Plant tissue and mushroom laboratories, seed banks and small electronics rooms need a clean place to work with open dishes and parts. They need a horizontal laminar flow clean bench: a cabinet that blows filtered air from its rear wall across a worktop towards a seated user. It protects the work, not the user, so only harmless work is done in it.

Users want to open and close the glazed front with one finger, and to leave it at any height, also in a power cut. Between sessions the empty space is irradiated with the laboratory's stock germicidal tube (T8, 30 W, G13, 895 mm), which must go out when the front opens. Surfaces are wiped with 70% ethanol. Rooms are at 15 to 35 °C.

The bench plugs into a 230 V, 50 Hz, 10 A outlet through a detachable C13 lead. It offers two CEE 7 earthed outlets inside, and a way in for two hoses up to 25 mm across.

The maker is a sheet-metal cabinet shop. It folds up to 2 m and has no budget for moulds. Volume is 400 a year.

| Target | Limit |
|---|---|
| Clear work space, width × depth × height | at least 1,450 × 430 × 480 mm |
| Access height, front open | at least 380 mm |
| Worktop above floor | at most 820 mm |
| Knee height | at least 600 mm |
| Mean air speed | 0.3 to 0.5 m/s |
| Air cleanliness | ISO 14644-1 class 5 |
| Load on 250 × 250 mm of worktop | 20 kg |
| Closing front against a hand | at most 80 N |
| Power for instruments | at least 400 W |
| Outside, width × depth × height | at most 2,100 × 950 × 2,300 mm |
| Mass | at most 300 kg |
| Stability | upright on a 10° slope |
| Factory cost | at most €2,400 |

---

**What the brief loads and limits**

The air needs an even source as large as the work space. The worktop carries 20 kg, or 196 N. Worktop height and knee room leave 820 − 600 = 220 mm for everything between hand and knee. The moving front is a large pane above the user's hands, so its weight is a safety matter.

**Moving the air**

1. *One filter, as wide as the work space.* An H14 panel of 1,740 × 560 × 69 mm stands upright behind the work. Its media measure 1,700 × 520 mm, or 0.884 m². Two shorter panels would be easier to handle, but their 20 mm rims would leave a dead band of at least 40 mm in the middle of the flow. The panel passes the 1,750 mm rear opening with 10 mm to spare.

2. *Two blowers above the rear chamber.* At 0.4 m/s the filter passes 0.884 × 0.4 × 3,600 = 1,270 m³/h. One 750 m³/h blower would give only 0.24 m/s. Under the worktop, 220 mm less a 70 mm support leaves 150 mm, and this blower's scroll is 192 mm across. So both stand on the deck over the rear chamber and draw through washable pads in the roof. Each gives 750 m³/h at 280 Pa; the clean filter takes 120 Pa at 1,500 m³/h. The rest is for dirt, pads and diffuser.

3. *No way round the filter.* Five channel bars squeeze its foam gasket from 8 to 5 mm, or 37.5%, against a welded frame. Silicone closes the frame's laps and corners.

4. *A slotted diffuser.* It guards the filter from hands and splashes. Slots of 6 × 20 mm at 12 × 24 mm pitch leave 42% open.

**A glass front that cannot press hard**

5. *A vertical sash.* A pane hinged at its top would sweep at least 380 mm into the user's space. The 1,730 × 660 × 5 mm toughened pane slides up behind the front cover instead. Its stroke is 430 mm. When it is shut, its belt clamps still stand above the deck.

6. *One tube winds both belts.* Two separate drives could tilt the pane. A 50 mm aluminium tube with a tubular motor inside winds two belts together. One finger on a 2.6 N key moves the sash. The motor's brake holds any height without power, though the keys can't move it then.

7. *A counterweight.* The sash weighs 147 N, above the 80 N limit if it came down on a hand unbalanced. A steel bar of 125 N hangs on a third belt and leaves 22 N. Its acetal sheave can slip on the tube when the sash is blocked. If the counterweight were lost, the motor would need up to 147 N × 0.030 m = 4.4 N·m, with the belts fully wound; it gives 10 N·m.

8. *Glass never runs on metal.* PVC guides have 7 mm slots, which leave 1 mm at each face. Rubber ends the travel at both ends, and nylon sleeves line the bolt holes.

9. *UV only behind shut glass.* A striker on the sash presses a switch only at the bottom. The stock 895 mm tube fits its holders, 895.2 mm apart. The glass is a UV-blocking grade. A shade keeps direct UV off the LED lamps. The rubber buffers hold the shut sash 2 mm off the sill, and that slit could let UV out towards the user. A black EPDM foam strip, 5 × 2 mm, fills it from buffer to buffer. A thicker strip would hold the sash up, since only 22 N presses it down.

**A cabinet the shop can fold**

10. *Painted steel, stainless only where it earns its price.* An all-stainless cabinet would serve the wiping well, but the cost aim speaks against it. The shell is 1.2 mm DC01, welded and powder-coated. The worktop and diffuser are 304, because they take the spills and the wear.

11. *Folded edges instead of a frame.* Floor, deck, roof, bulkhead and filter frame are flanged and welded between two sides. The longest folds are about 1.8 m. An M4 thread in 1.2 mm sheet would have under two turns, so clinch nuts carry the screws.

12. *A worktop on three bearers.* Hat sections 67.6 mm high fill the space between floor and worktop. Their 90 mm tops lie 98 mm apart, so a 250 mm footprint always reaches one. The tray has a 12 mm kerb at back and ends, and sheds spills at the front.

13. *A bolted stand.* Welded whole, the stand would be a 1.8 m box of air to paint and store. Two flat end frames of 40 × 40 × 2.5 mm tube are joined by three bolted rails. Four castors of 150 kg each roll it. If one loses the floor, a diagonal pair can carry nearly everything: 265 / 2 = 133 kg each with the worktop empty. Four screw feet level it.

14. *Services from the front.* Sash drive and mains board sit ahead of a bulkhead, outside the suction chamber. The cover over them swings up 70° on three hinges and two self-locking stays. Two 30 mm ports in the right pane are plugged until hoses need them. They pass 25 mm hoses, but a collar to stop UV round a hose isn't in the model yet.

**Making 400 a year without moulds**

- Shell, cover, brackets: laser-cut and folded, mostly at 2 mm inside radius; most are welded. Holes stay clear of bends.
- Diffuser: turret-punched, one slot tool.
- Stand: tube sawn, drilled, jig-welded; 10 mm end plates tapped M10.
- Guides and winding tube: profile sawn to length and drilled.
- Idler plug and sheave: turned from acetal. Counterweight: sawn bar.
- Blower gaskets and rubber pads: die-cut. Long seals: foam tape from the roll.
- Bought: filter, blowers, motor, cut and toughened glass, belts, lamps, sockets, inlet, switches, castors, feet, hinges, stays.

**Order of assembly**

1. Weld and coat the shell and the stand parts.
2. Bolt up the stand, fit castors and feet, and hoist the shell onto it.
3. Bed the worktop; seal it and the filter frame; glaze the sides.
4. Fit the diffuser, counterweight and lamps.
5. Fit blowers, inlet, mains board and sockets.
6. Fit guides, sash, winding tube and belts.
7. Slide the filter in from the rear and clamp it.
8. Hang the front cover; fit back panels, pads and grilles. Set the sash limits and UV striker with the cover raised.

**Check against the brief**

- Work space: met against 1,450 × 430 × 480 mm. Width is 1,620 mm beside an open socket lid, depth 490 mm, height 547 mm under the header.
- Access: met, 430 mm stroke for at least 380.
- Worktop height: met, 740 mm; 755 mm with the feet fully out; limit 820.
- Knee height: met, 670 mm; at least 600 is asked.
- Air speed: to be tested over the whole face; 0.4 m/s is the design point.
- Class 5: to be tested, with a leak test of filter and seal.
- UV out when the front opens: to be tested on every bench, since the striker is adjustable.
- Worktop load: to be tested for denting between bearers.
- Closing force: to be tested; estimated at 60 N with sheave friction.
- Instrument power: met; the outlet circuit is laid out for 2.2 A × 230 V = 506 W, above 400 W. With fans, lamps and motor the bench draws 2.2 + 1.8 + 0.4 + 0.55 = 4.95 A of 10 A.
- Outside: met with the front cover shut (2,100 × 950 × 2,300 mm allowed). The body is about 1,805 × 836 × 2,056 mm; braked castors swung outwards make it about 1,890 mm wide, and raised feet 2,071 mm high.
- Mass: met, 265 kg of 300.
- Slope: to be tested. The feet stand 707 mm apart front to back, the castor stems only 530 mm, or 490 mm between wheels swung inwards, and filter and blowers put weight at the rear. The centre of gravity must be worked out first: if central, it must lie below 245 / tan 10° = 1,390 mm.
- Ethanol: not shown for paint and plastics; the powder grade must be chosen and wipe-tested.
- Rooms at 15 to 35 °C: not shown; check the electrical units' ratings.
- Cost: not costed; price all parts and labour against €2,400 before release. Painted steel, sawn profiles, bought units and the absence of moulds serve it.

Trade-offs I accept:

- The user must raise the fan step as the filter loads.
- The filter changes from the back, so the bench must be rolled off the wall.
- The shut sash is not airtight.
- Raising the cover takes an estimated 100 N.

I don't accept UV beneath the shut sash. The strip there only just meets the sill, so an uneven sill could still leave a hairline. It needs a soft lip that follows the sill. I won't release the bench until UV there has been measured.

design.py (build123d, millimetres) builds the pieces and their assembly, and ends with product, the parts list, where each made piece names the folder of its shop programs. Its other words: bodies: what moves as one, the first standing still; joins: how the copies of a body hold; joints: a tree, each at 0 in the pose drawn; stops: copies that meet at the end of a range; loops: pins that close a linkage; couples: gears, screws, belts and cables; followers: pushed along until they touch; cables: drawn only; order: each copy with the way it comes from, and how far; show: about six seconds of the product at work; carries: the load of its use; yearly: how many are made in a year; spec: the ratings, loads, sizes and flows of such a product; harnesses: wires and cables with their ends, holds and runs, cut to length. Part 1 of 3:

FILE: design.py
"""Horizontal laminar flow clean bench with a motorised sash, on a tube stand."""
from math import atan2, degrees, hypot, pi

from build123d import *


# Cabinet; y = 0 is the front of the welded body
WIDTH, DEPTH, HEIGHT = 1800, 747, 2040
T, PLATE, LIP = 1.2, 2, 25                 # panel sheet, bracket sheet, flange width
BEND_R = 2                                 # inside radius of the bends
BEND = BEND_R + T
BASE_Z, WORK_Z, HEADER_Z = 670, 740, 1287
DECK_Z, BULKHEAD_Y = 1330, 200
POST_W, POST_D, POST_R = 50, 45, 8
BUTT = 0.7                                 # posts and sill reach onto the bend of the sides
OUTER_X, INNER_X = WIDTH / 2, WIDTH / 2 - POST_W
COVER_D, COVER_Z, COVER_GAP = 70, 1305, 2
COVER_SWING, TAB_Y, TAB_UP = 70, -28, 7
HINGE_X, LEAF, KNUCKLE = 865, (60, 30, 2), 8
STAY_X, STAY_Z, STAY_RISE = 877, (1875, 1500), 12      # pivots on the body and on the cover
BACK_H, BACK_PITCH, BACK_RIM = (HEIGHT - BASE_Z) / 2, 296, 10
BEARER_PITCH, RIB_PITCH, COVER_RIB_Z = 188, 220, 1700
WORKTOP_GAP, KERB, KERB_W, BEAD = 1.5, 12, 30, 5
SEAL, SEAL_GAP = 3, 2                      # foam gaskets, free and squeezed

# Side windows
REVEAL_W, REVEAL_H, JAMB_W, LEDGE_H, REBATE = 402, 535, 62, 35, 8
WINDOW_Y, WINDOW_Z = JAMB_W + REVEAL_W / 2, DECK_Z - LEDGE_H - REVEAL_H / 2
GLASS, GLASS_R, PAD, TAPE_W = 5, 2, 2, 6
PANE_W, PANE_H = REVEAL_W - 2 * PAD, REVEAL_H - 2 * PAD
PANE_X = OUTER_X - SEAL_GAP - GLASS
PORT_D, PORTS = 30, [(-90, 117), (60, 117)]
WORKTOP_X, WORKTOP_Y = INNER_X - WORKTOP_GAP, WINDOW_Y - T - WORKTOP_GAP
SOCKET_Z, SOCKET_CUT, SOCKET_PITCH, SOCKET_TERMINAL = (970, 885), 42, 38, 10

# Air path
FRAME_Y, FRAME_H = 2 * WINDOW_Y, DECK_Z - BASE_Z - T     # sealing face of the filter frame
HEPA_W, HEPA_H, HEPA_D, HEPA_RIM = 1740, 560, 69, 20     # one mini-pleat panel, its media as wide as the work zone
HEPA_Z, HEPA_PLAY = 1015, 3                # play at each end and above
MEDIA = (HEPA_W - 2 * HEPA_RIM, HEPA_H - 2 * HEPA_RIM)
HEPA_SEAL, HEPA_GAP, SEAL_W = 8, 5, 12     # filter gasket: free, squeezed, wide
RAIL_T, RAIL_D, RAIL_LIP, RAIL_STUD = 3, 68, 28, 18
CLAMP_PITCH, CLAMP_SPAN = 425, HEPA_H + HEPA_PLAY + 2 * RAIL_STUD
DIFFUSER_T, DIFFUSER_W, DIFFUSER_H, DIFFUSER_Z, PILLAR = 1, 2 * INNER_X - 4, 576, 1041, 25
PERF, PERF_PITCH, PERF_COUNT, PILLAR_DROP = (6, 20), (12, 24), (141, 23), 18
BLOWER_X, BLOWER_Y, OUTLET, BLOWER_FLANGE, BLOWER_HOLES = 437, 665, (232, 102), (270, 142), (254, 126)
WHEEL_AT, BLOWER_LEAD, MOUNT, MOUNT_GAP = (0, -45, 115), (0, -170.5, 123), 6, 4
DAMPER_D, DAMPER_H, DAMPER_NECK = 13, 7.5, 8.5      # rubber grommets in the blowers' flanges
PREFILTER, PREFILTER_X, PREFILTER_Y = (620, 360, 15), 400, 460

# Sash and its drive
OPENING, SASH_W, SASH_Y = 430, 1730, -6
SASH_H, BELT_X, BELT_W, BOLT_PITCH, BOLT_DROP = 660, 600, 25, 40, 22
SASH_TOP = WORK_Z + PAD + OPENING + SASH_H
SASH_HOLE, SLEEVE_D, PAD_GAP = 11, 10, 1.7
GUIDE_L, GUIDE_WALL = 1075, 2.5
GUIDE = [(0, 0), (0, -2.5), (17.5, -2.5), (17.5, -9.5), (0, -9.5), (0, -12), (20, -12), (20, -2.5), (47, -2.5), (47, 0)]
TUBE_D, TUBE_WALL, TUBE_L, TUBE_Z, WIND_R = 50, 1.5, 1624, 1940, 28
TUBE_Y = SASH_Y + WIND_R
BRACKET_X, BRACKET_T, MOTOR_L, MOTOR_PITCH = 830, 3, 450, 48
IDLER_D, IDLER_L, IDLER_RIM, IDLER_BORE, IDLER_PLAY = 46.6, 34, 4.5, 10.2, 3
MOTOR_D, MOTOR_HEAD, CROWN_L = 35, 24, 26
COIL_R, BELT_BAR, RIVET_PITCH, RIVET_HOLE = 30, (56, 12), 42, 3.3
SHEAVE_BORE, SHEAVE_D, SHEAVE_RIM, SHEAVE_W, SHEAVE_CHEEK = 50.5, 55, 65, 33, 3
WEIGHT, WEIGHT_Z = (650, 50, 50), 1410     # 125 N against the sash's 147 N
ROD_D, ROD_L, ROD_AT, BUSH_D = 10, 720, [(-250, 10), (250, 10)], 12

# Controls and lamps
PANEL_Z, OVERLAY, ROCKER_X, INLET_Y, INLET_Z = 1432, (150, 84, 0.5), 455, 670, 1738
KEY_D, KEY_TRAVEL, FILM, ROCKER_SWING = 12, 0.3, 0.2, 16
LID_HINGE, LID_SWING, LEVER_HINGE, ROCKER_HINGE = (0, 26, 17), 100, (-11.5, 8.2, 5.15), (0, 0, 1.1)
KEYS = [(48, 26 - 19 * i) for i in range(4)] + [(26 - 22 * i, -31) for i in range(5)]
KEY_NAMES = ["fan", "light", "UV", "power", "socket", "down", "up", "faster", "slower"]
LCD_AT, LCD_CUT, LCD_PITCH, LCD_SPACER = (-24, 9), (72, 25), (75, 31), 3
PCB, STANDOFF = 1.6, 12
KEY_BOARD, KEY_BOARD_HOLES = (156, 92), [(-68, 35), (-2, 35), (66, 22), (66, -22), (15, -19), (-51, -19), (-18, -19)]
RELAY_BOARD, RELAY_X, RELAY_Z = (300, 130), 470, 1640
RELAY_BOARD_HOLES = [(x, 58) for x in (-143, 0, 143)] + [(x, -58) for x in (-143, -72, 13, 94, 143)]
TERMINAL_X = {"fan 1": -120, "fan 2": -95, "UV": -49, "LED 1": -26, "LED 2": -5, "socket": 36, "motor": 67, "mains": 119}
TERMINALS = {"fan 1": ["L_FAN", "N", "PE"], "fan 2": ["L_FAN", "N", "PE"], "UV": ["L_UV", "N", "PE"], "LED 1": ["L_LIGHT", "N"], "LED 2": ["L_LIGHT", "N"],
             "socket": ["L_SOCKET", "N", "PE"], "motor": ["L_RAISE", "L_LOWER", "N", "PE"], "mains": ["L", "N", "PE"]}
LINK_AT, SHUT_AT, AIR_AT, KEY_LINK_AT = (22, 52), (-128, 52), (-135, 28), (22, 38)      # plugs on the boards
LINK = ["+5V", "GND", "FIRE", "UV", "LIGHT", "SOCKET", "RAISE", "LOWER", "ZERO", "SHUT", "AIR", "GND"]      # the cable between the boards
LED_L, LED_Y, CLIP_X, UV_L, UV_Y = 1170, (45, 80), 400, 894.6, 135
SHADE_Y, SENSOR_X, SENSOR_Z, TAP_Y = 100, 150, 1500, 640
SWITCH_X, SWITCH_Y, SWITCH_Z, STRIKER_UP = -BELT_X - 58, 28, SASH_TOP - OPENING - 4.5, 6      # only the lever's tip lies under the striker

# Stand
SQUARE, SQUARE_WALL, SQUARE_R = 40, 2.5, 5
LEG_X, LEG_Y, LEG_Z = OUTER_X - SQUARE / 2, (SQUARE / 2, DEPTH - SQUARE / 2), 25
LOW_RAIL_Z, REAR_RAIL_Z = 95, (165, 590)
THREAD_PLATE, FIXING_PITCH = 10, 500
LEG_L, SIDE_RAIL_L, LONG_RAIL_L = BASE_Z - LEG_Z - THREAD_PLATE, DEPTH - 2 * SQUARE, WIDTH - 2 * (SQUARE + THREAD_PLATE)
UPRIGHT_L = REAR_RAIL_Z[1] - REAR_RAIL_Z[0] - SQUARE
BOLT_HOLE, ACCESS = 11, 19                 # bolts go in through the far wall and bear on the near one
CASTOR_PITCH, CASTOR_D, CASTOR_TRAIL = 530, 52, 20
CRUSH_D, CRUSH_WALL = 18, 2.5              # sleeves that the castors are tightened on
CASTOR_H = LOW_RAIL_Z - SQUARE / 2
AXLE_AT = (CASTOR_TRAIL, 0, CASTOR_D / 2 - CASTOR_H)

CLINCH_HOLE = {3: 4.2, 4: 5.4, 5: 6.4, 6: 8.7}
SCREW_HOLE, GROMMET_HOLE, BARB_HOLE = 5, 20, 6.4
SIDES = (1, -1)
UP, DOWN, FRONT, REAR, RIGHT, LEFT = (0, 0, 1), (0, 0, -1), (0, -1, 0), (0, 1, 0), (1, 0, 0), (-1, 0, 0)
ON, UNDER = (Align.CENTER, Align.CENTER, Align.MIN), (Align.CENTER, Align.CENTER, Align.MAX)
FLIP = Rot(180, 0, 0)


# ---------------------------------------------------------------- places

def site(x, y, z, way):
    """A place whose z axis points along way."""
    return Location(Plane((x, y, z), x_dir=(0, way[0], 0) if way[0] else RIGHT, z_dir=way))


def spread(places, points):
    return [place * Pos(*point) for place in places for point in points]


def lift(places, height):
    return spread(places, [(0, 0, height)])


def behind(places, depth):
    return [place * FLIP for place in lift(places, -depth)]


def corners(dx, dy):
    return [(i * dx / 2, j * dy / 2) for i in SIDES for j in SIDES]


def on_tube(x, count=1, start=0):
    """Places evenly round the winding tube, counted from its top."""
    return [Pos(x, TUBE_Y, TUBE_Z) * Rot(start + 360 * i / count, 0, 0) * Pos(0, 0, TUBE_D / 2) for i in range(count)]


FLOOR_AT, DECK_AT, ROOF_AT = Pos(0, 0, BASE_Z), Pos(0, 0, DECK_Z), Pos(0, 0, HEIGHT) * Rot(0, 180, 0)
SIDE_AT = {s: Pos(s * OUTER_X, 0, BASE_Z) for s in SIDES}
BULKHEAD_AT = site(0, BULKHEAD_Y, (DECK_Z + HEIGHT) / 2, REAR)
FRAME_AT = site(0, FRAME_Y - T, (BASE_Z + T + DECK_Z) / 2, REAR)
COVER_AT = Pos(0, -COVER_D, COVER_Z)
HANDS = [Rot(0, 0, 0), Rot(0, 180, 0)]     # a right-hand piece, turned over, serves on the left
TURNS = [Rot(0, 0, 0), Rot(0, 0, 180)]
POSTS = [Pos(0, 0, (WORK_Z + COVER_Z - COVER_GAP) / 2) * hand * Pos(INNER_X, 0, 0) for hand in HANDS]
TABS = [Pos(0, TAB_Y, COVER_Z + TAB_UP) * turn * Pos(INNER_X + T, 0, 0) for turn in TURNS]
COVER_SCREWS = [tab * site(-18, 0, -TAB_UP, DOWN) for tab in TABS]
HINGES, LEAF_HOLES = [Pos(i * HINGE_X, 0, HEIGHT) for i in (-1, 0, 1)], [(-20, 20), (20, 20)]
COVER_LEAVES = [hinge * TURNS[1] for hinge in HINGES]
STAY_FEET, STAY_HOLES = [site(s * STAY_X, 0, STAY_Z[0], FRONT) for s in SIDES], [(-12, 0), (12, 0)]
STAY_HEADS = [site(s * STAY_X, T - COVER_D, STAY_Z[1], REAR) for s in SIDES]
STAY_RUN = (COVER_D - T - 2 * STAY_RISE, STAY_Z[1] - STAY_Z[0])
STAYS, STAY_L = [Pos(s * STAY_X, -STAY_RISE, STAY_Z[0]) * Rot(degrees(atan2(*STAY_RUN)), 0, 0) for s in SIDES], hypot(*STAY_RUN)
WALLS = [Pos(0, WINDOW_Y, WINDOW_Z) * turn for turn in TURNS]
JAMBS = [wall * Rot(a, 0, 0) * Pos(INNER_X, -REVEAL_W / 2, 0) for wall in WALLS for a in (0, 180)]
LEDGES = [wall * Rot(a, 0, 0) * Pos(INNER_X, -REVEAL_H / 2, 0) for wall in WALLS for a in (90, -90)]
PANES = [wall * site(PANE_X, 0, 0, RIGHT) for wall in WALLS]
STRIPS = spread(JAMBS, [(PANE_X - SEAL_GAP - INNER_X, 0, 0)])
BACKS = [site(0, DEPTH, BASE_Z + BACK_H * (i + 0.5), REAR) for i in range(2)]
FILTER_AT = site(0, FRAME_Y, HEPA_Z, REAR)
FILTER_RAILS = [FILTER_AT * turn * Pos(0, HEPA_H / 2 + play) for turn, play in zip(TURNS, (0, HEPA_PLAY))]
FILTER_CLAMPS = spread([FILTER_AT], [(i * CLAMP_PITCH, -HEPA_PLAY / 2, HEPA_GAP + HEPA_D) for i in range(-2, 3)])
FILTER_STUDS = spread(FILTER_RAILS, [(i * CLAMP_PITCH, RAIL_STUD, RAIL_D) for i in range(-2, 3)])
CLAMP_SEATS = lift(FILTER_STUDS, HEPA_GAP + HEPA_D + PLATE - RAIL_D)
BLOWERS = [Pos(s * BLOWER_X, BLOWER_Y, DECK_Z + T) for s in (-1, 1)]
GRILLES = [Pos(s * PREFILTER_X, PREFILTER_Y, HEIGHT) for s in SIDES]
DIFFUSER_AT = site(0, FRAME_Y - T, DIFFUSER_Z, FRONT)
PILLARS = [DIFFUSER_AT * Pos(0, -PILLAR_DROP) * turn * Pos(i * PERF_PITCH[0], j * PERF_PITCH[1]) * Rot(0, 0, 0 if j else -90)
           for turn in TURNS for i, j in [(-68, 10), (0, 10), (68, 10), (69, 0)]]
GUIDE_AT = {s: Pos(s * INNER_X, 0, WORK_Z + PAD) for s in SIDES}
SASH_AT = site(0, SASH_Y, SASH_TOP, FRONT)
HANGERS = spread([SASH_AT], [(-BELT_X, 0), (0, 0), (BELT_X, 0)])
HANGER_HOLES = [(s * BOLT_PITCH / 2, -BOLT_DROP) for s in SIDES]
SASH_BOLTS, JAW = spread(HANGERS, HANGER_HOLES), GLASS / 2 + PAD_GAP
BRACKETS = [Pos(0, TUBE_Y, TUBE_Z) * hand * Pos(BRACKET_X, 0, 0) for hand in HANDS]
MOTOR_AT, PIVOT_AT = site(BRACKET_X, TUBE_Y, TUBE_Z, LEFT), site(-BRACKET_X, TUBE_Y, TUBE_Z, RIGHT)
TUBE_AT = PIVOT_AT * Pos(0, 0, IDLER_PLAY + IDLER_RIM)
IDLER_SCREW, DRIVE_SCREW, CROWN_SCREW = 20, MOTOR_L + 16, 16
TUBE_SCREWS = on_tube(IDLER_PLAY + IDLER_SCREW - BRACKET_X) + on_tube(BRACKET_X - DRIVE_SCREW, 4, 45)
CROWN_SCREWS = on_tube(BRACKET_X - MOTOR_HEAD - CROWN_SCREW, 2)
SHEAVE_SCREWS = on_tube(-SHEAVE_W / 2 - 5) + on_tube(SHEAVE_W / 2 + 5)      # their heads keep the sheave in place
BELT_BARS, RIVET_HOLES = on_tube(-BELT_X) + on_tube(BELT_X), [(s * RIVET_PITCH / 2, 0) for s in SIDES]
RIVETS = spread(BELT_BARS, RIVET_HOLES)
SHEAVE_AT, WEIGHT_AT = site(-SHEAVE_W / 2, TUBE_Y, TUBE_Z, RIGHT), Pos(0, TUBE_Y + WIND_R, WEIGHT_Z)
BUSHES = spread([WEIGHT_AT], ROD_AT)
RODS = lift(BUSHES, DECK_Z + T - WEIGHT_Z)
PANEL_AT = site(0, -COVER_D, PANEL_Z, FRONT)
KEYS_AT = lift(spread([PANEL_AT], KEYS), -STANDOFF)
LCD_HOLES = [(LCD_AT[0] + x, LCD_AT[1] + y) for x, y in corners(*LCD_PITCH)]
LCD_POSTS = lift(spread([PANEL_AT], LCD_HOLES), -STANDOFF)
DISPLAY_AT = PANEL_AT * Pos(*LCD_AT, LCD_SPACER - STANDOFF)
ROCKER_AT = site(ROCKER_X, -COVER_D, PANEL_Z, FRONT) * Rot(0, 0, 90)
INLET_AT = site(OUTER_X, INLET_Y, INLET_Z, RIGHT)
RELAY_AT = site(RELAY_X, BULKHEAD_Y + T, RELAY_Z, FRONT)
STANDOFFS = behind(spread([PANEL_AT], KEY_BOARD_HOLES), 0), spread([RELAY_AT], RELAY_BOARD_HOLES)
SOCKETS = [site(INNER_X, JAMB_W / 2, z, LEFT) for z in SOCKET_Z]
LEDS = [site(0, y, DECK_Z, DOWN) for y in LED_Y]
UV_AT, UV_DROP = Pos(0, UV_Y, DECK_Z + T), 24
SWITCH_AT = site(SWITCH_X, SWITCH_Y, SWITCH_Z, FRONT)
SWITCH_BRACKET_AT = Pos(SWITCH_X, SWITCH_Y, DECK_Z + T)
SENSOR_AT, SENSOR_HOLES, TAP_AT = site(SENSOR_X, BULKHEAD_Y, SENSOR_Z, FRONT), [(-26, 0), (26, 0)], Pos(SENSOR_X, TAP_Y, DECK_Z + T)
SENSOR_SCREWS = spread([SENSOR_AT], SENSOR_HOLES)
INLET_HOLES, SWITCH_HOLES = [(-20, 0), (20, 0)], [(-11.1, 5.15), (11.1, -5.15)]
INLET_PINS, ROCKER_TABS, SWITCH_TABS = [(-7, 3), (7, 3), (0, 7)], [(x, s * 5.5) for x in (0, 10) for s in SIDES], (-6.5, -0.5)
INLET_SCREWS, SWITCH_SCREWS = spread([INLET_AT], INLET_HOLES), spread([SWITCH_AT], SWITCH_HOLES)
FIXINGS = [site(x, DEPTH / 2 + y, BASE_Z, DOWN) for x, y in corners(2 * LEG_X, FIXING_PITCH)]
FEET = [Pos(s * LEG_X, y, 0) for s in SIDES for y in LEG_Y]
CASTORS = [Pos(x, DEPTH / 2 + y, CASTOR_H) * Rot(0, 0, 60 if y > 0 else 90) for x, y in corners(2 * LEG_X, CASTOR_PITCH)]
SIDE_RAILS = [Pos(0, DEPTH / 2, 0) * turn * Pos(LEG_X, 0, 0) * Rot(90, 0, 90) for turn in TURNS]
LONG_RAILS = [site(0, y, z, RIGHT) for y, z in [(DEPTH / 2, LOW_RAIL_Z), *[(LEG_Y[1], z) for z in REAR_RAIL_Z]]]
RAIL_ENDS = [rail * hand * Pos(0, 0, LONG_RAIL_L / 2 + THREAD_PLATE) for rail in LONG_RAILS for hand in HANDS]

# M4 screws, by what they hold; each place lies on the sheet that carries the clinch nut
BACK_HOLES = [(i * BACK_PITCH, j * (BACK_H - LIP) / 2) for i in range(-3, 4) for j in (-1, 0, 1) if j or abs(i) == 3]
GRILLE_HOLES = corners(PREFILTER[0] - 120, PREFILTER[1] + 24)
UV_HOLES = [(s * 470, 0) for s in SIDES]
STRIP_SCREWS = [site(-13, 0, z, REAR) for z in (-200, 0, 200)]
BRACKET_SCREWS = [site(45, -TUBE_Y, s * 25, FRONT) for s in SIDES]
SCREWS = {
    "back": spread(BACKS, BACK_HOLES),
    "grille": spread(GRILLES, GRILLE_HOLES),
    "hinge": spread(HINGES, LEAF_HOLES),
    "leaf": spread(COVER_LEAVES, LEAF_HOLES),
    "stay": spread(STAY_FEET, STAY_HOLES),
    "blower": spread(BLOWERS, corners(*BLOWER_HOLES)),
    "clip": spread(LEDS, [(-CLIP_X, 0), (CLIP_X, 0)]),
    "UV": spread([UV_AT], UV_HOLES),
    "strip": [strip * screw for strip in STRIPS for screw in STRIP_SCREWS],
    "guide": [site(s * (INNER_X + 33), 0, DECK_Z + 40 + 210 * i, FRONT) for s in SIDES for i in range(3)],
    "stop": [site(s * (INNER_X + 10), 0, SASH_TOP + 10, FRONT) for s in SIDES],
    "bracket": [bracket * screw for bracket in BRACKETS for screw in BRACKET_SCREWS],
}
GRIP = {"back": SEAL_GAP + T, "blower": DAMPER_H + 1, "clip": 0.5, "guide": GUIDE_WALL, "stop": 5, "bracket": BRACKET_T, "hinge": LEAF[2], "leaf": LEAF[2], "stay": 2}
SOCKET_SCREWS = spread(SOCKETS, corners(SOCKET_PITCH, SOCKET_PITCH))


def back_row(z):
    return [p for p in SCREWS["back"] if abs(p.position.X) < INNER_X and abs(p.position.Z - z) < LIP]


def side_nuts(s):
    return [p for use in ("back", "guide", "stop", "bracket", "stay") for p in SCREWS[use] if s * p.position.X > INNER_X]


# Small fittings, by the copy that carries them
JAMB_NAMES = ["Socket jamb-1", "Jamb-1", "Jamb-2", "Jamb-3"]
NUTS = {
    3: {"Right side-1": INLET_SCREWS, "Switch bracket-1": SWITCH_SCREWS, "Socket jamb-1": SOCKET_SCREWS, "Bulkhead-1": SENSOR_SCREWS},
    4: {"Right side-1": side_nuts(1), "Left side-1": side_nuts(-1), "Floor pan-1": back_row(BASE_Z),
        "Deck-1": back_row(DECK_Z + LIP) + SCREWS["blower"] + SCREWS["clip"] + SCREWS["UV"],
        "Roof-1": back_row(HEIGHT) + SCREWS["grille"] + SCREWS["hinge"],
        "Front cover-1": SCREWS["leaf"] + COVER_SCREWS,
        **{name: SCREWS["strip"][3 * i:3 * i + 3] for i, name in enumerate(JAMB_NAMES)}},
    5: {"Deck-1": [TAP_AT]},
    6: {"Floor pan-1": FIXINGS},
}
FEED_X, FEED_Z, LEAD_X, MAINS_X, LINK_X, FAN_LEAD_Z = 760, 1570, LED_L / 2 + 45, 700, 290, 1400
DROP_X = {load: RELAY_X + x for load, x in TERMINAL_X.items()}
GROMMETS = {
    "Bulkhead-1": [site(x, BULKHEAD_Y, z, FRONT) for x, z in [(FEED_X, FEED_Z), (DROP_X["fan 1"] - 5, FAN_LEAD_Z), (DROP_X["fan 2"] + 5, FAN_LEAD_Z)]],
    "Roof-1": [site(x, 0, HEIGHT - LIP, FRONT) for x in (MAINS_X, LINK_X)],
    "Deck-1": [Pos(x, y, DECK_Z + T) for x, y in [(LEAD_X, LED_Y[0]), (LEAD_X, LED_Y[1]), (INNER_X + 25, JAMB_W / 2)]],
}
EARTH_STUDS = [site(OUTER_X - T, INLET_Y - 50, INLET_Z + 40, LEFT), Pos(550, WINDOW_Y - BEARER_PITCH / 2, BASE_Z + T), site(ROCKER_X - 90, -45, HEIGHT - T, DOWN)]
WORKTOP_STUD = site(800, WINDOW_Y - BEARER_PITCH / 2, WORK_Z - T, DOWN)
STAY_STUDS = spread(STAY_HEADS, STAY_HOLES)      # their flush heads lie under the cover's coat
STUDS = {"Right side-1": EARTH_STUDS[:1], "Floor pan-1": EARTH_STUDS[1:2], "Front cover-1": EARTH_STUDS[2:], "Filter frame-1": PILLARS}


def ties(host, along, *points):
    """Tie mounts on the inner face of a panel, each given by its two coordinates in that face."""
    normal, k, level = {"Bulkhead": (FRONT, 1, BULKHEAD_Y), "Deck": (UP, 2, DECK_Z + T), "Roof": (DOWN, 2, HEIGHT - T),
                        "Front cover": (REAR, 1, T - COVER_D), "Right side": (LEFT, 0, OUTER_X - T)}[host]
    return [(f"{host}-1", Location(Plane((*p[:k], level, *p[k:]), x_dir=Vector(along).cross(Vector(normal)), z_dir=normal))) for p in points]


def under_top(x):
    return [("Front cover-1", place) for _, place in ties("Roof", LEFT, (x, -48))]


def drop(load):
    return ties("Bulkhead", DOWN, (DROP_X[load], 1505))


def over_top(x):
    return ties("Bulkhead", UP, (x, 1880)) + ties("Roof", FRONT, (x, 90))


ROUTES = {
    "fan 1": drop("fan 1") + ties("Deck", LEFT, (220, 320), (-40, 320), (-300, 320)),
    "fan 2": drop("fan 2") + ties("Deck", REAR, (400, 340)),
    "UV": drop("UV"),
    "LED 1": drop("LED 1") + ties("Bulkhead", RIGHT, (510, 1375)),
    "LED 2": drop("LED 2") + ties("Bulkhead", RIGHT, (550, 1400)),
    "socket": drop("socket") + ties("Bulkhead", RIGHT, (620, 1430), (800, 1430)) + ties("Deck", FRONT, (870, 120)),
    "motor": drop("motor") + ties("Bulkhead", RIGHT, (680, 1455)) + ties("Bulkhead", UP, (818, 1580), (818, 1850)),
    "mains": ties("Bulkhead", RIGHT, (635, 1520)) + ties("Bulkhead", UP, (MAINS_X, 1660)) + over_top(MAINS_X)
    + ties("Right side", REAR, (340, INLET_Z), (520, INLET_Z)) + under_top(ROCKER_X + 70) + ties("Front cover", DOWN, (ROCKER_X, 1850), (ROCKER_X, 1580)),
    "link": over_top(LINK_X) + under_top(130) + ties("Front cover", DOWN, (KEY_LINK_AT[0], 1830), (KEY_LINK_AT[0], 1570)),
    "air": ties("Bulkhead", LEFT, (235, RELAY_Z)),
    "shut": ties("Bulkhead", LEFT, *[(x, RELAY_Z + SHUT_AT[1]) for x in (240, -60, -360)]) + ties("Bulkhead", DOWN, (-560, 1480)) + ties("Deck", FRONT, (-560, 80)),
}
MOUNTS = [mount for route in ROUTES.values() for mount in route]      # those that hang overhead are pushed into holes, the others stuck on
TIES, HUNG_TIES = [{host: [p for on, p in MOUNTS if on == host and (p.position.Z > HEIGHT - LIP) == hung] for host, _ in MOUNTS} for hung in (False, True)]


# ---------------------------------------------------------------- shared features

def folded(plane, points, start, end, t=T, radii=None):
    """Sheet that lies left of a polyline in plane, from start to end along the normal."""
    path = [Vector(p) for p in points]
    lefts = [Vector(UP).cross(b - a).normalized() for a, b in zip(path, path[1:])]
    inner = [p + (m + n) * t / (1 + m.dot(n)) for p, m, n in zip(path, lefts[:1] + lefts, lefts + lefts[-1:])]
    middle = plane.offset((start + end) / 2)
    with BuildPart() as sheet:
        with BuildSketch(middle):
            Polygon(*path, *inner[::-1], align=None)
        extrude(amount=(end - start) / 2, both=True)
        for n, r in enumerate(radii or [max(BEND_R, t)] * (len(path) - 2), 1):
            hollow, ridge = (inner[n], path[n]) if lefts[n - 1].cross(lefts[n]).Z > 0 else (path[n], inner[n])
            for corner, radius in ((hollow, r), (ridge, r + t)):
                fillet(sheet.edges().sort_by_distance(middle.from_local_coords(corner))[0], radius)
    return sheet.part


def pierce(at, places, size):
    """Holes (a diameter) or cut-outs (width, height) at places of the product, in the piece that stands at at."""
    with Locations(*[at.inverse() * place for place in places]):
        if isinstance(size, tuple):
            Box(*size, 8, mode=Mode.SUBTRACT)
        else:
            Cylinder(size / 2, 8, mode=Mode.SUBTRACT)


def fitting_holes(at, copy):
    for table, d in [(NUTS[m], CLINCH_HOLE[m]) for m in NUTS] + [(STUDS, 4), (GROMMETS, GROMMET_HOLE), (HUNG_TIES, BARB_HOLE)]:
        if table.get(copy):
            pierce(at, table[copy], d)


def slab(width, height, thick, r=0, window=None, holes=(), d=SCREW_HOLE, centre=(0, 0)):
    """A flat rectangular piece on z = 0."""
    with BuildPart() as flat:
        with BuildSketch():
            with Locations(centre):
                RectangleRounded(width, height, r) if r else Rectangle(width, height)
            if window:
                Rectangle(*window, mode=Mode.SUBTRACT)
            if holes:
                with Locations(*holes):
                    Circle(d / 2, mode=Mode.SUBTRACT)
        extrude(amount=thick)
    return flat.part


def turned(*profile):
    """A solid of revolution about z, from (radius, z) corners."""
    with BuildPart() as body:
        with BuildSketch(Plane.XZ):
            Polygon(*profile, align=None)
        revolve(axis=Axis.Z)
    return body.part


def ring(bore, outside, length):
    return turned((bore / 2, 0), (outside / 2, 0), (outside / 2, length), (bore / 2, length))


# ---------------------------------------------------------------- stand

def square_tube(length, stations=(), *holes):
    """Tube along z about its middle, with holes (wall, diameter) at each station."""
    with BuildPart() as tube:
        with BuildSketch():
            RectangleRounded(SQUARE, SQUARE, SQUARE_R)
            offset(amount=-SQUARE_WALL, mode=Mode.SUBTRACT)
        extrude(amount=length / 2, both=True)
        for wall, d in holes:
            pierce(Pos(), lift([site(0, 0, z, wall) for z in stations], SQUARE / 2), d)
    return tube.part


def make_front_leg():
    return square_tube(LEG_L)


def make_rear_leg():
    return square_tube(LEG_L, [z - BASE_Z + LEG_L / 2 for z in REAR_RAIL_Z], (LEFT, BOLT_HOLE), (RIGHT, ACCESS))


def make_upper_side_rail():
    return square_tube(SIDE_RAIL_L, [s * FIXING_PITCH / 2 for s in SIDES], (RIGHT, 8), (LEFT, ACCESS))


def make_lower_side_rail():
    with BuildPart() as rail:
        add(square_tube(SIDE_RAIL_L, [0], (REAR, BOLT_HOLE), (FRONT, ACCESS)))
        with Locations(*[site(0, 0, s * CASTOR_PITCH / 2, RIGHT) for s in SIDES]):
            Hole((CRUSH_D + 0.25) / 2)
    return rail.part


def make_long_rail():
    return square_tube(LONG_RAIL_L)


def make_upright():
    return square_tube(UPRIGHT_L, [0], (REAR, 4))      # weld vent


def make_castor_sleeve():
    return ring(CRUSH_D - 2 * CRUSH_WALL, CRUSH_D, SQUARE)


def make_thread_plate():
    return slab(SQUARE, SQUARE, THREAD_PLATE, SQUARE_R, holes=[(0, 0)], d=10)      # caps a tube's end, welded and ground flush


# ---------------------------------------------------------------- welded body

def side(s, copy):
    with BuildPart() as panel:
        add(folded(Plane.XY, [(-s * POST_W, 0), (0, 0), (0, DEPTH), (-s * LIP, DEPTH)][::s], 0, HEIGHT - BASE_Z))
        pierce(SIDE_AT[s], [site(s * OUTER_X, WINDOW_Y, WINDOW_Z, RIGHT)], (REVEAL_W, REVEAL_H))
        fitting_holes(SIDE_AT[s], copy)
    return panel.part


def make_left_side():
    return side(-1, "Left side-1")


def make_right_side():
    with BuildPart() as panel:
        add(side(1, "Right side-1"))
        pierce(SIDE_AT[1], [INLET_AT], (27.5, 32))      # IEC 60320 C14 inlet with fuse drawer
    return panel.part


def pan(front, rear):
    """A shelf between the sides, flanged all round; front and rear are the heights of those flanges."""
    x, y = OUTER_X - T, 0 if front > 0 else T
    with BuildPart() as shelf:
        add(folded(Plane.XZ, [(-x, LIP), (-x, 0), (x, 0), (x, LIP)], BEND + 0.4 - DEPTH, -BEND))
        add(folded(Plane.YZ, [(y, front), (y, 0), (LIP, 0)], 0.2 - INNER_X, INNER_X - 0.2))
        add(folded(Plane.YZ, [(DEPTH - LIP, 0), (DEPTH, 0), (DEPTH, rear)], LIP + 0.2 - OUTER_X, OUTER_X - LIP - 0.2))
    return shelf.part


def make_floor_pan():
    with BuildPart() as floor:
        add(pan(WORK_Z - BASE_Z, LIP))
        fitting_holes(FLOOR_AT, "Floor pan-1")
    return floor.part


def make_deck():
    """Ceiling of the work zone; its front flange shades the lamps, its rear carries the blowers."""
    with BuildPart() as deck:
        add(pan(HEADER_Z - DECK_Z, 2 * LIP))
        pierce(DECK_AT, BLOWERS, OUTLET)
        pierce(DECK_AT, RODS, SCREW_HOLE)
        pierce(DECK_AT, spread([UV_AT], [(s * (UV_L / 2 + 6), 0) for s in SIDES]), (14, 30))
        fitting_holes(DECK_AT, "Deck-1")
    return deck.part


def make_roof():
    with BuildPart() as roof:
        add(pan(2 * LIP, LIP))
        pierce(ROOF_AT, spread(GRILLES, [(150 * (i - 1.5), 114 * j) for i in range(4) for j in (-1, 0, 1)]), (138, 102))
        pierce(ROOF_AT, lift(RODS, HEIGHT - DECK_Z), ROD_D + 1)
        fitting_holes(ROOF_AT, "Roof-1")
    return roof.part


def partition(height, short=LIP):
    """An upright wall, flanged all round; its side flanges end short of the top."""
    x, y = OUTER_X - T, height / 2
    with BuildPart() as wall:
        add(folded(Plane.YZ, [(-y, LIP), (-y, 0), (y, 0), (y, LIP)], BEND - x, x - BEND))
        add(folded(Plane.XZ, [(-x, LIP), (-x, 0), (x, 0), (x, LIP)], LIP - y, y - short))
    return wall.part


def make_bulkhead():
    with BuildPart() as wall:
        add(partition(HEIGHT - DECK_Z - 2 * T))
        pierce(BULKHEAD_AT, STANDOFFS[1], CLINCH_HOLE[3])
        pierce(BULKHEAD_AT, [SENSOR_AT], 7)
        fitting_holes(BULKHEAD_AT, "Bulkhead-1")
    return wall.part


def make_filter_frame():
    with BuildPart() as wall:
        add(partition(FRAME_H, BEND))
        with Locations((0, (FRAME_H - LIP - T - BEND_R) / 2 + 0.5, 0)):      # tongues close the corners beside the floor's flanges
            Box(WIDTH - 4 * T - 0.2, LIP - BEND - 1, T, align=ON)
        pierce(FRAME_AT, [FILTER_AT], MEDIA)
        with Locations(*spread([FRAME_AT.inverse() * pillar for pillar in PILLARS], [(0, 11)])):      # lugs for the diffuser
            Box(24, 44, T, align=UNDER)
        fitting_holes(FRAME_AT, "Filter frame-1")
    return wall.part


def make_filter_rail():
    """Shelf under the filter and keeper over it; its ears centre the filter on the window."""
    x = HEPA_W / 2 + HEPA_PLAY + RAIL_T
    with BuildPart() as rail:
        add(folded(Plane.YZ, [(RAIL_LIP, RAIL_D), (0, RAIL_D), (0, 0), (RAIL_LIP, 0)], 2 * RAIL_T - x, x - 2 * RAIL_T, RAIL_T))
        add(folded(Plane.XY, [(x, -20), (x, RAIL_T), (-x, RAIL_T), (-x, -20)], 12, RAIL_D - 12, RAIL_T))
        pierce(FILTER_RAILS[0], FILTER_STUDS, 6)
    return rail.part


def make_plenum_seal():
    """Silicone over the filter frame's laps and corner reliefs, and in the grooves between the deck's bends and the sides."""
    width = WIDTH - 2 * T
    with BuildPart() as bead:
        with Locations((0, 0, LIP)):
            add(slab(width, FRAME_H, BEAD, window=(width - 2 * BEAD, FRAME_H - 2 * BEAD)))
        with Locations(*corners(width - BEAD - T, FRAME_H - LIP - BEAD + BEND)):
            Box(BEAD + T, LIP + BEAD + BEND, LIP + BEAD, align=ON)
        add([make_filter_frame(), FRAME_AT.inverse() * FLOOR_AT * make_floor_pan(), FRAME_AT.inverse() * DECK_AT * make_deck()], mode=Mode.SUBTRACT)
    return bead.solids().sort_by(SortBy.VOLUME)[-1]


def make_lamp_shade():
    return folded(Plane.YZ, [(18, 0), (0, 0), (0, HEADER_Z - DECK_Z)], -LED_L / 2, LED_L / 2)      # keeps UV off the LED lamps


def lining(wall, length):
    return folded(Plane.XY, [(POST_W - T, 0), (0, 0), (0, -wall)], -length / 2, length / 2)


def make_jamb():
    with BuildPart() as jamb:
        add(lining(JAMB_W - T, REVEAL_H + 2 * LEDGE_H))
        fitting_holes(JAMBS[1], "Jamb-1")
    return jamb.part


def make_socket_jamb():
    with BuildPart() as jamb:
        add(lining(JAMB_W - T, REVEAL_H + 2 * LEDGE_H))
        pierce(JAMBS[0], SOCKETS, SOCKET_CUT)
        fitting_holes(JAMBS[0], "Socket jamb-1")
    return jamb.part


def make_ledge():
    return lining(LEDGE_H, REVEAL_W)


def make_window_frame():
    return slab(REVEAL_W + 2 * LEDGE_H, REVEAL_H + 2 * LEDGE_H, PLATE, 2, (REVEAL_W - 2 * REBATE, REVEAL_H - 2 * REBATE))


def make_post():
    half, y = (COVER_Z - COVER_GAP - WORK_Z) / 2, 2 * SASH_Y - 0.5      # its return flange keeps the sash guide against the body
    return folded(Plane.XY, [(12, y), (0, y), (0, -POST_D), (POST_W, -POST_D), (POST_W, BUTT)], -half, half, radii=[BEND_R, BEND_R, POST_R])


def make_sill():
    high, x = WORK_Z - BASE_Z, OUTER_X - 2 * POST_R
    with BuildPart() as sill:
        add(folded(Plane.XY, [(-OUTER_X, BUTT), (-OUTER_X, -POST_D), (OUTER_X, -POST_D), (OUTER_X, BUTT)], 0, high, radii=[POST_R] * 2))
        pierce(Pos(), [site(0, -POST_D, z, FRONT) for z in (0, high)], (2 * (x + T), 2 * BEND))
        add(folded(Plane.YZ, [(0, high), (-POST_D, high), (-POST_D, 0), (0, 0)], -x, x))
    return sill.part


def make_cover_tab():
    with BuildPart() as tab:
        add(folded(Plane.XZ, [(-30, 0), (0, 0), (0, -LIP)], -11, 11))
        pierce(TABS[0], lift(COVER_SCREWS[:1], -TAB_UP), (10, 6))      # the cover screw's tip bolts into it
    return tab.part


def make_switch_bracket():
    with BuildPart() as bracket:
        add(folded(Plane.YZ, [(0, SWITCH_Z - DECK_Z + 10), (0, 0), (LIP, 0)], -18, 18))
        fitting_holes(SWITCH_BRACKET_AT, "Switch bracket-1")
    return bracket.part


def hat(width, height, length):
    y, z = width / 2 - T, height - T
    return folded(Plane.YZ, [(-y - 20, 0), (-y, 0), (-y, z), (y, z), (y, 0), (y + 20, 0)], -length / 2, length / 2)


def make_bearer():
    return hat(90, WORK_Z - BASE_Z - 2 * T, 2 * INNER_X - 10)


def make_back_rib():
    return hat(50, 20, 2 * INNER_X)


# ---------------------------------------------------------------- covers and work zone

def make_front_cover():
    high, slant, x = HEIGHT - COVER_Z, COVER_D - POST_D, OUTER_X - BEND
    with BuildPart() as cover:
        add(folded(Plane.YZ, [(COVER_D - COVER_GAP, high), (0, high), (0, slant), (slant - T, T)], -x, x))
        add(folded(Plane.YZ, [(slant / 2, slant / 2), (slant, 0), (COVER_D - 15, 0)], 3 - INNER_X, INNER_X - 3))
        add(folded(Plane.XY, [(-OUTER_X, LIP), (-OUTER_X, 0), (OUTER_X, 0), (OUTER_X, LIP)], slant + BEND_R, high - BEND))
        with BuildSketch(Plane.YZ.offset(OUTER_X - T), Plane.YZ.offset(-OUTER_X)):      # end flanges
            Polygon((COVER_D + BUTT, 0), (COVER_D + BUTT, high - T), (BEND, high - T), (BEND, slant - BEND), (slant, 0), align=None)
        extrude(amount=T)
        pierce(COVER_AT, [PANEL_AT * Pos(*LCD_AT)], LCD_CUT)
        pierce(COVER_AT, spread([PANEL_AT], KEYS), KEY_D + 1)
        pierce(COVER_AT, STANDOFFS[0], CLINCH_HOLE[3])
        pierce(COVER_AT, STAY_STUDS, 4)
        pierce(COVER_AT, [ROCKER_AT], (30.2, 22.2))
        fitting_holes(COVER_AT, "Front cover-1")
    return cover.part


def make_cover_gusset():
    with BuildPart() as gusset:      # backs the cover's top flange under a hinge
        with BuildSketch(Plane.YZ):
            Polygon((4, 0), (0, -4), (0, -150), (10, -150), (60, -20), (60, 0), align=None)
        extrude(amount=PLATE / 2, both=True)
    return gusset.part


def make_overlay():
    """Spacer layer of the keypad; the film spans its holes."""
    with BuildPart() as overlay:
        add(slab(*OVERLAY, 3, holes=KEYS, d=KEY_D + 4))
        pierce(Pos(), [Pos(*LCD_AT)], LCD_CUT)
    return overlay.part


def make_overlay_film():
    return slab(*OVERLAY[:2], FILM, 3)


def make_back_panel():
    x, y = OUTER_X - 0.5, BACK_H / 2 - 0.5
    with BuildPart() as panel:      # its rim keeps the gasket squeezed between the screws
        add(folded(Plane.YZ, [(-y, BACK_RIM), (-y, 0), (y, 0), (y, BACK_RIM)], BEND - x, x - BEND))
        add(folded(Plane.XZ, [(-x, BACK_RIM), (-x, 0), (x, 0), (x, BACK_RIM)], BEND - y, y - BEND))
        pierce(Pos(), spread([Pos()], BACK_HOLES), SCREW_HOLE + 0.5)
    return panel.part


def make_back_gasket():
    return slab(WIDTH - 8, BACK_H - 8, SEAL, window=(WIDTH - 2 * LIP, BACK_H - 2 * LIP), holes=BACK_HOLES)


def make_worktop():
    """A tray with a kerb under the diffuser and upstands at its ends: spills run off at the front."""
    x, y = WORKTOP_X, WORKTOP_Y
    with BuildPart() as top:
        add(folded(Plane.YZ, [(y, -6), (y, KERB), (y - KERB_W, KERB), (y - KERB_W, 0), (-y, 0), (-y, -18)], BEND - x, x - BEND))
        add(folded(Plane.XZ, [(-x, KERB), (-x, -T), (x, -T), (x, KERB)], KERB_W + BEND - y, y - BEND))
    return top.part


def make_worktop_seal():
    x, y = WORKTOP_X, WORKTOP_Y
    with BuildPart() as bead:
        with BuildSketch(Plane.XY.offset(KERB)):
            Rectangle(2 * (x + WORKTOP_GAP), 2 * (y + WORKTOP_GAP))
            Rectangle(2 * (x - BEND), 2 * y, mode=Mode.SUBTRACT)
            with Locations((0, -KERB_W / 2)):
                Rectangle(2 * x, 2 * (y - BEND) - KERB_W, mode=Mode.SUBTRACT)
        extrude(amount=-KERB - BEND - BEAD)
        with Locations((0, -y)):
            Box(WIDTH, 2 * BEND, KERB, align=ON, mode=Mode.SUBTRACT)
    return bead.part


def make_diffuser():
    with BuildSketch() as blank:
        Rectangle(DIFFUSER_W, DIFFUSER_H)
    holes = [Wire.make_rect(*PERF, Plane(place)) for place in GridLocations(*PERF_PITCH, *PERF_COUNT)]
    return Solid.extrude(Face(blank.wire(), holes), (0, 0, DIFFUSER_T))


def make_grille():
    x, y, z = PREFILTER[0] / 2, PREFILTER[1] / 2, PREFILTER[2]
    with BuildPart() as grille:
        add(folded(Plane.YZ, [(-y - 22, 0), (-y, 0), (-y, z), (y, z), (y, 0), (y + 22, 0)], BEND_R - x, x - BEND_R))
        add(folded(Plane.XZ, [(-x, 0.5), (-x, z), (x, z), (x, 0.5)], BEND_R - y, y - BEND_R))
        with BuildSketch():
            with GridLocations(100, 14, 6, 24):
                SlotOverall(94, 11)
            with Locations(*GRILLE_HOLES):
                Circle((SCREW_HOLE + 0.5) / 2)
        extrude(amount=z + T, mode=Mode.SUBTRACT)
    return grille.part


def make_filter_clamp():
    """A channel across the filter's back, drawn toward the rails by a nut at each end."""
    y = CLAMP_SPAN / 2 + 10
    with BuildPart() as clamp:
        add(folded(Plane.XZ, [(-16, 14), (-16, 0), (16, 0), (16, 14)], -y, y, PLATE))
        with BuildSketch():
            with GridLocations(0, CLAMP_SPAN, 1, 2):
                SlotCenterToCenter(3, 7, rotation=90)
        extrude(amount=PLATE, mode=Mode.SUBTRACT)
    return clamp.part


def make_filter_gasket():
    w, h = HEPA_W - HEPA_RIM, HEPA_H - HEPA_RIM
    return slab(w + SEAL_W, h + SEAL_W, HEPA_SEAL, window=(w - SEAL_W, h - SEAL_W))


def make_blower_gasket():
    return slab(*[side + MOUNT for side in BLOWER_FLANGE], MOUNT, 3, OUTLET, corners(*BLOWER_HOLES), DAMPER_D + 1)


def make_left_pane():
    return slab(PANE_W, PANE_H, GLASS, GLASS_R)


def make_right_pane():
    return slab(PANE_W, PANE_H, GLASS, GLASS_R, holes=PORTS, d=PORT_D)


def make_pane_gasket():
    return slab(PANE_W, PANE_H, SEAL, window=(REVEAL_W - 2 * REBATE, REVEAL_H - 2 * REBATE))


def make_glazing_tape():
    return slab(TAPE_W, PANE_H - 2, SEAL)


def make_glazing_strip():
    with BuildPart() as strip:
        add(folded(Plane.XY, [(-22, 0), (0, 0), (0, REBATE)], 1 - PANE_H / 2, PANE_H / 2 - 1))
        pierce(Pos(), STRIP_SCREWS, SCREW_HOLE)
    return strip.part


def make_rubber_pad():
    return slab(36, 10, PAD, 1)      # setting block under the panes, buffer under the sash


# ---------------------------------------------------------------- sash

SASH_HOLES = [(s * BELT_X + x, SASH_H / 2 + y) for s in (-1, 0, 1) for x, y in HANGER_HOLES]


def make_sash():
    return slab(SASH_W, SASH_H, GLASS, GLASS_R, holes=SASH_HOLES, d=SASH_HOLE)


def make_sash_strip():
    return slab(2 * INNER_X, GLASS, PAD)      # keeps UV in under the shut sash, between the buffers


def guide(s):
    with BuildPart() as channel:
        with BuildSketch():
            Polygon(*[(s * x, y) for x, y in GUIDE][::s], align=None)
        extrude(amount=GUIDE_L, dir=UP)
        pierce(GUIDE_AT[s], SCREWS["guide"], SCREW_HOLE)
    return channel.part


def make_right_guide():
    return guide(1)


def make_left_guide():
    return guide(-1)


def make_belt_clamp():
    with BuildPart() as plate:
        add(slab(70, 68, PLATE, 4, holes=HANGER_HOLES, d=6.6, centre=(0, -6)))
        with BuildSketch():
            with Locations((0, 16)):
                SlotCenterToCenter(BELT_W + 1, 4)
        extrude(amount=PLATE, mode=Mode.SUBTRACT)
    return plate.part


def make_clamp_pad():
    return slab(70, 36, PAD, 4, holes=HANGER_HOLES, d=6.6, centre=(0, -BOLT_DROP))


def make_striker():
    with BuildPart() as striker:      # presses the UV switch when the sash is shut
        add(folded(Plane.YZ, [(-34, 0), (STRIKER_UP + PLATE, 0), (STRIKER_UP + PLATE, 32)], -30, 30, PLATE))
        with BuildSketch():      # slots set the switching point
            with Locations(*HANGER_HOLES):
                SlotCenterToCenter(6, 6.6, rotation=90)
        extrude(amount=PLATE, mode=Mode.SUBTRACT)
    return striker.part


def make_roller_bracket():
    with BuildPart() as bracket:
        add(folded(Plane.XY, [(0, 30), (0, -TUBE_Y - BRACKET_T), (62, -TUBE_Y - BRACKET_T)], -38, 38, BRACKET_T))
        pierce(Pos(), BRACKET_SCREWS + [site(0, 0, s * MOTOR_PITCH / 2, RIGHT) for s in SIDES], SCREW_HOLE)
        pierce(Pos(), [site(0, 0, 0, RIGHT)], 8.2)
    return bracket.part


def make_winding_tube():
    with BuildPart() as tube:
        add(ring(TUBE_D - 2 * TUBE_WALL, TUBE_D, TUBE_L))
        pierce(TUBE_AT, TUBE_SCREWS + CROWN_SCREWS, 4.5)
        pierce(TUBE_AT, RIVETS + SHEAVE_SCREWS, RIVET_HOLE)
    return tube.part


IDLER_PROFILE = [(TUBE_D / 2, 0), (TUBE_D / 2, IDLER_RIM), (IDLER_D / 2, IDLER_RIM), (IDLER_D / 2, IDLER_L - 1.5), (IDLER_D / 2 - 1.5, IDLER_L)]


def make_idler_plug():
    with BuildPart() as plug:
        add(turned((IDLER_BORE / 2, 0), *IDLER_PROFILE, (IDLER_BORE / 2, IDLER_L)))
        with Locations(site(0, 0, IDLER_SCREW, REAR)):
            Cylinder(3.2 / 2, TUBE_D, align=ON, mode=Mode.SUBTRACT)
    return plug.part


def make_belt_bar():
    return slab(*BELT_BAR, T, 3, holes=RIVET_HOLES, d=RIVET_HOLE + 0.1)      # lies in the belt's sewn eye


def make_sheave():
    """Turns with the tube. If the sash is blocked it slips, and its friction then keeps the sash from falling."""
    bore, floor, rim, far = SHEAVE_BORE / 2, SHEAVE_D / 2, SHEAVE_RIM / 2, SHEAVE_W - SHEAVE_CHEEK
    return turned((bore, 0), (rim, 0), (rim, SHEAVE_CHEEK), (floor, SHEAVE_CHEEK), (floor, far), (rim, far), (rim, SHEAVE_W), (bore, SHEAVE_W))


def make_counterweight():
    with BuildPart() as weight:
        Box(*WEIGHT, align=UNDER)
        with Locations(*ROD_AT):
            Hole(BUSH_D / 2)
        CounterBoreHole(8.5 / 2, 5, 22)      # M10 for the eye bolt
    return weight.part


def make_guide_rod():
    return turned((2, 0), (ROD_D / 2, 0), (ROD_D / 2, ROD_L), (0, ROD_L), (0, 17), (1.65, 16), (1.65, 13), (2, 13))


def make_key_board():
    with BuildPart() as board:
        add(slab(*KEY_BOARD, PCB, holes=KEY_BOARD_HOLES, d=3.2))
        pierce(Pos(), spread([Pos()], LCD_HOLES), 2.2)
    return board.part


def make_relay_board():
    return slab(*RELAY_BOARD, PCB, holes=RELAY_BOARD_HOLES, d=3.2)


# ---------------------------------------------------------------- standard fasteners

BUTTON_HEAD = {3: (5.7, 1.65, 2), 4: (7.6, 2.2, 2.5), 6: (10.5, 3.3, 4), 10: (17.5, 5.5, 6)}      # ISO 7380: diameter, height, key


def socket_screw(d, length, head, key):
    with BuildPart() as screw:
        add(turned((0, -length), (d / 2, -length), *head, (0, head[-1][1])))
        with BuildSketch(Plane.XY.offset(head[-1][1])):
            RegularPolygon(key / 2, 6, major_radius=False)
        extrude(amount=-key / 2, mode=Mode.SUBTRACT)
    return screw.part


def make_button_screw(d, length):
    across, high, key = BUTTON_HEAD[d]
    return socket_screw(d, length, [(d / 2, 0), (across / 2, 0), (across * 0.45, high * 0.4), (across * 0.23, high)], key)


def make_inlet_screw():
    return socket_screw(3, 10, [(1.5, -1.86), (3.36, 0)], 2)


def make_display_screw():
    return socket_screw(2, 10, [(1, 0), (1.9, 0), (1.9, 2)], 1.5)


def make_tapping_screw(length):
    return turned((0, -length), (0.4, -length), (2.1, 3.4 - length), (2.1, 0), (4, 0), (4, 2), (2.6, 3.5), (0, 3.5))


def make_capped_screw():
    return turned((0, -10), (2, -10), (2, 0), (9, 0), (9, 4), (7, 6), (0, 6))


def make_shoulder_screw():
    return turned((0, -13), (4, -13), (4, 0), (5, 0), (5, 40), (8, 40), (8, 47), (0, 47))


def make_nut(d, flats, high):
    with BuildPart() as nut:
        with BuildSketch():
            RegularPolygon(flats / 2, 6, major_radius=False)
            Circle(d / 2, mode=Mode.SUBTRACT)
        extrude(amount=high)
    return nut.part

def make_clinch_nut(d, across, high):
    shank = CLINCH_HOLE[d] / 2
    return turned((d / 2, -0.9), (shank, -0.9), (shank, 0), (across / 2, 0), (across / 2, high), (d / 2, high))


def make_clinch_stud(d, length):
    return turned((0, 0), (d / 2, 0), (d / 2, length), (0, length))


def make_weld_stud():
    return turned((0, 0), (2.75, 0), (2.75, 1), (2, 1), (2, 12), (0, 12))


def make_blind_rivet():
    grip = -T - TUBE_WALL
    return turned((0, grip - 4.4), (1.5, grip - 4.4), (2.3, grip - 1.2), (2.3, grip - 0.1), (1.6, grip), (1.6, 0), (3.3, 0), (3.3, 0.5), (1, 1.3), (0, 1.3))


def make_eye_bolt():
    with BuildPart() as bolt:      # DIN 580 M10
        add(turned((0, -17), (5, -17), (5, 0), (12.5, 0), (12.5, 3.5), (3, 8), (0, 8)))
        with Locations(site(0, 0, 23, FRONT)):
            Torus(17.5, 5)
    return bolt.part


def make_guide_bush():
    return turned((5.04, -6), (5.5, -6), (BUSH_D / 2, -5.2), (BUSH_D / 2, 0), (9, 0), (9, 1), (5.04, 1))


# ---------------------------------------------------------------- bought units

def make_foot_base():
    return turned((0, 0), (17, 0), (18, 1), (18, 5), (12, 6), (5, 6), (5, 2), (0, 2))


def make_foot_stud():
    with BuildPart() as stud:
        add(turned((0, 2), (5, 2), (5, 55), (0, 55)))
        with Locations((0, 0, 6)):
            add(make_nut(10, 14, 3.5))
    return stud.part


def make_hole_plug():
    r, grip = ACCESS / 2, -SQUARE_WALL
    with BuildPart() as plug:
        add(turned((0, 0), (r - 1, 0), (r - 1, -8), (r - 0.3, -8), (r + 0.4, grip), (r, grip), (r, 0), (r + 1.5, 0), (r + 1, 1), (0, 1)))
        with PolarLocations(0, 3):
            Box(2 * ACCESS, 4, 8, align=UNDER, mode=Mode.SUBTRACT)
    return plug.part


def make_castor_head():
    return turned((0, -9), (10, -9), (10, -7), (7, -7), (7, -4), (18, -4), (18, -2), (16, 0), (6, 0), (6, 58), (0, 58))


def make_castor_fork(brake=False):
    with BuildPart() as fork:
        with BuildSketch(Plane.XZ.offset(13), Plane.XZ.offset(-15.5)):
            with Locations((0, -5.5)):
                Rectangle(24, 2.6)
            with Locations(AXLE_AT[::2]):
                Circle(8)
            make_hull()
        extrude(amount=2.5)
        with Locations((0, 0, -6.8)):
            add(ring(14.2, 40, 2.6))
        with Locations(site(*AXLE_AT, REAR)):
            Cylinder(4, 35)
        if brake:
            with Locations(Pos(AXLE_AT) * Rot(0, -15, 0) * Pos(21, 0, 0)):
                Box(42, 31, 8)
            with Locations(site(*AXLE_AT, REAR) * Pos(0, 0, -13)):
                add(ring(8, CASTOR_D + 4, 26), mode=Mode.SUBTRACT)
    return fork.part


def make_castor_wheel():
    with BuildPart() as wheel:
        Cylinder(CASTOR_D / 2, 25.6)
        fillet(wheel.edges().filter_by(GeomType.CIRCLE), 4)
        Hole(4.1)
    return wheel.part


def make_hepa_frame():
    with BuildPart() as frame:
        add(slab(HEPA_W, HEPA_H, HEPA_D, window=MEDIA))
        chamfer(frame.faces().sort_by(Axis.Z)[-1].outer_wire().edges(), 1.5)
    return frame.part


def make_hepa_media():
    return slab(*MEDIA, 50)


def make_prefilter():
    return slab(*PREFILTER)
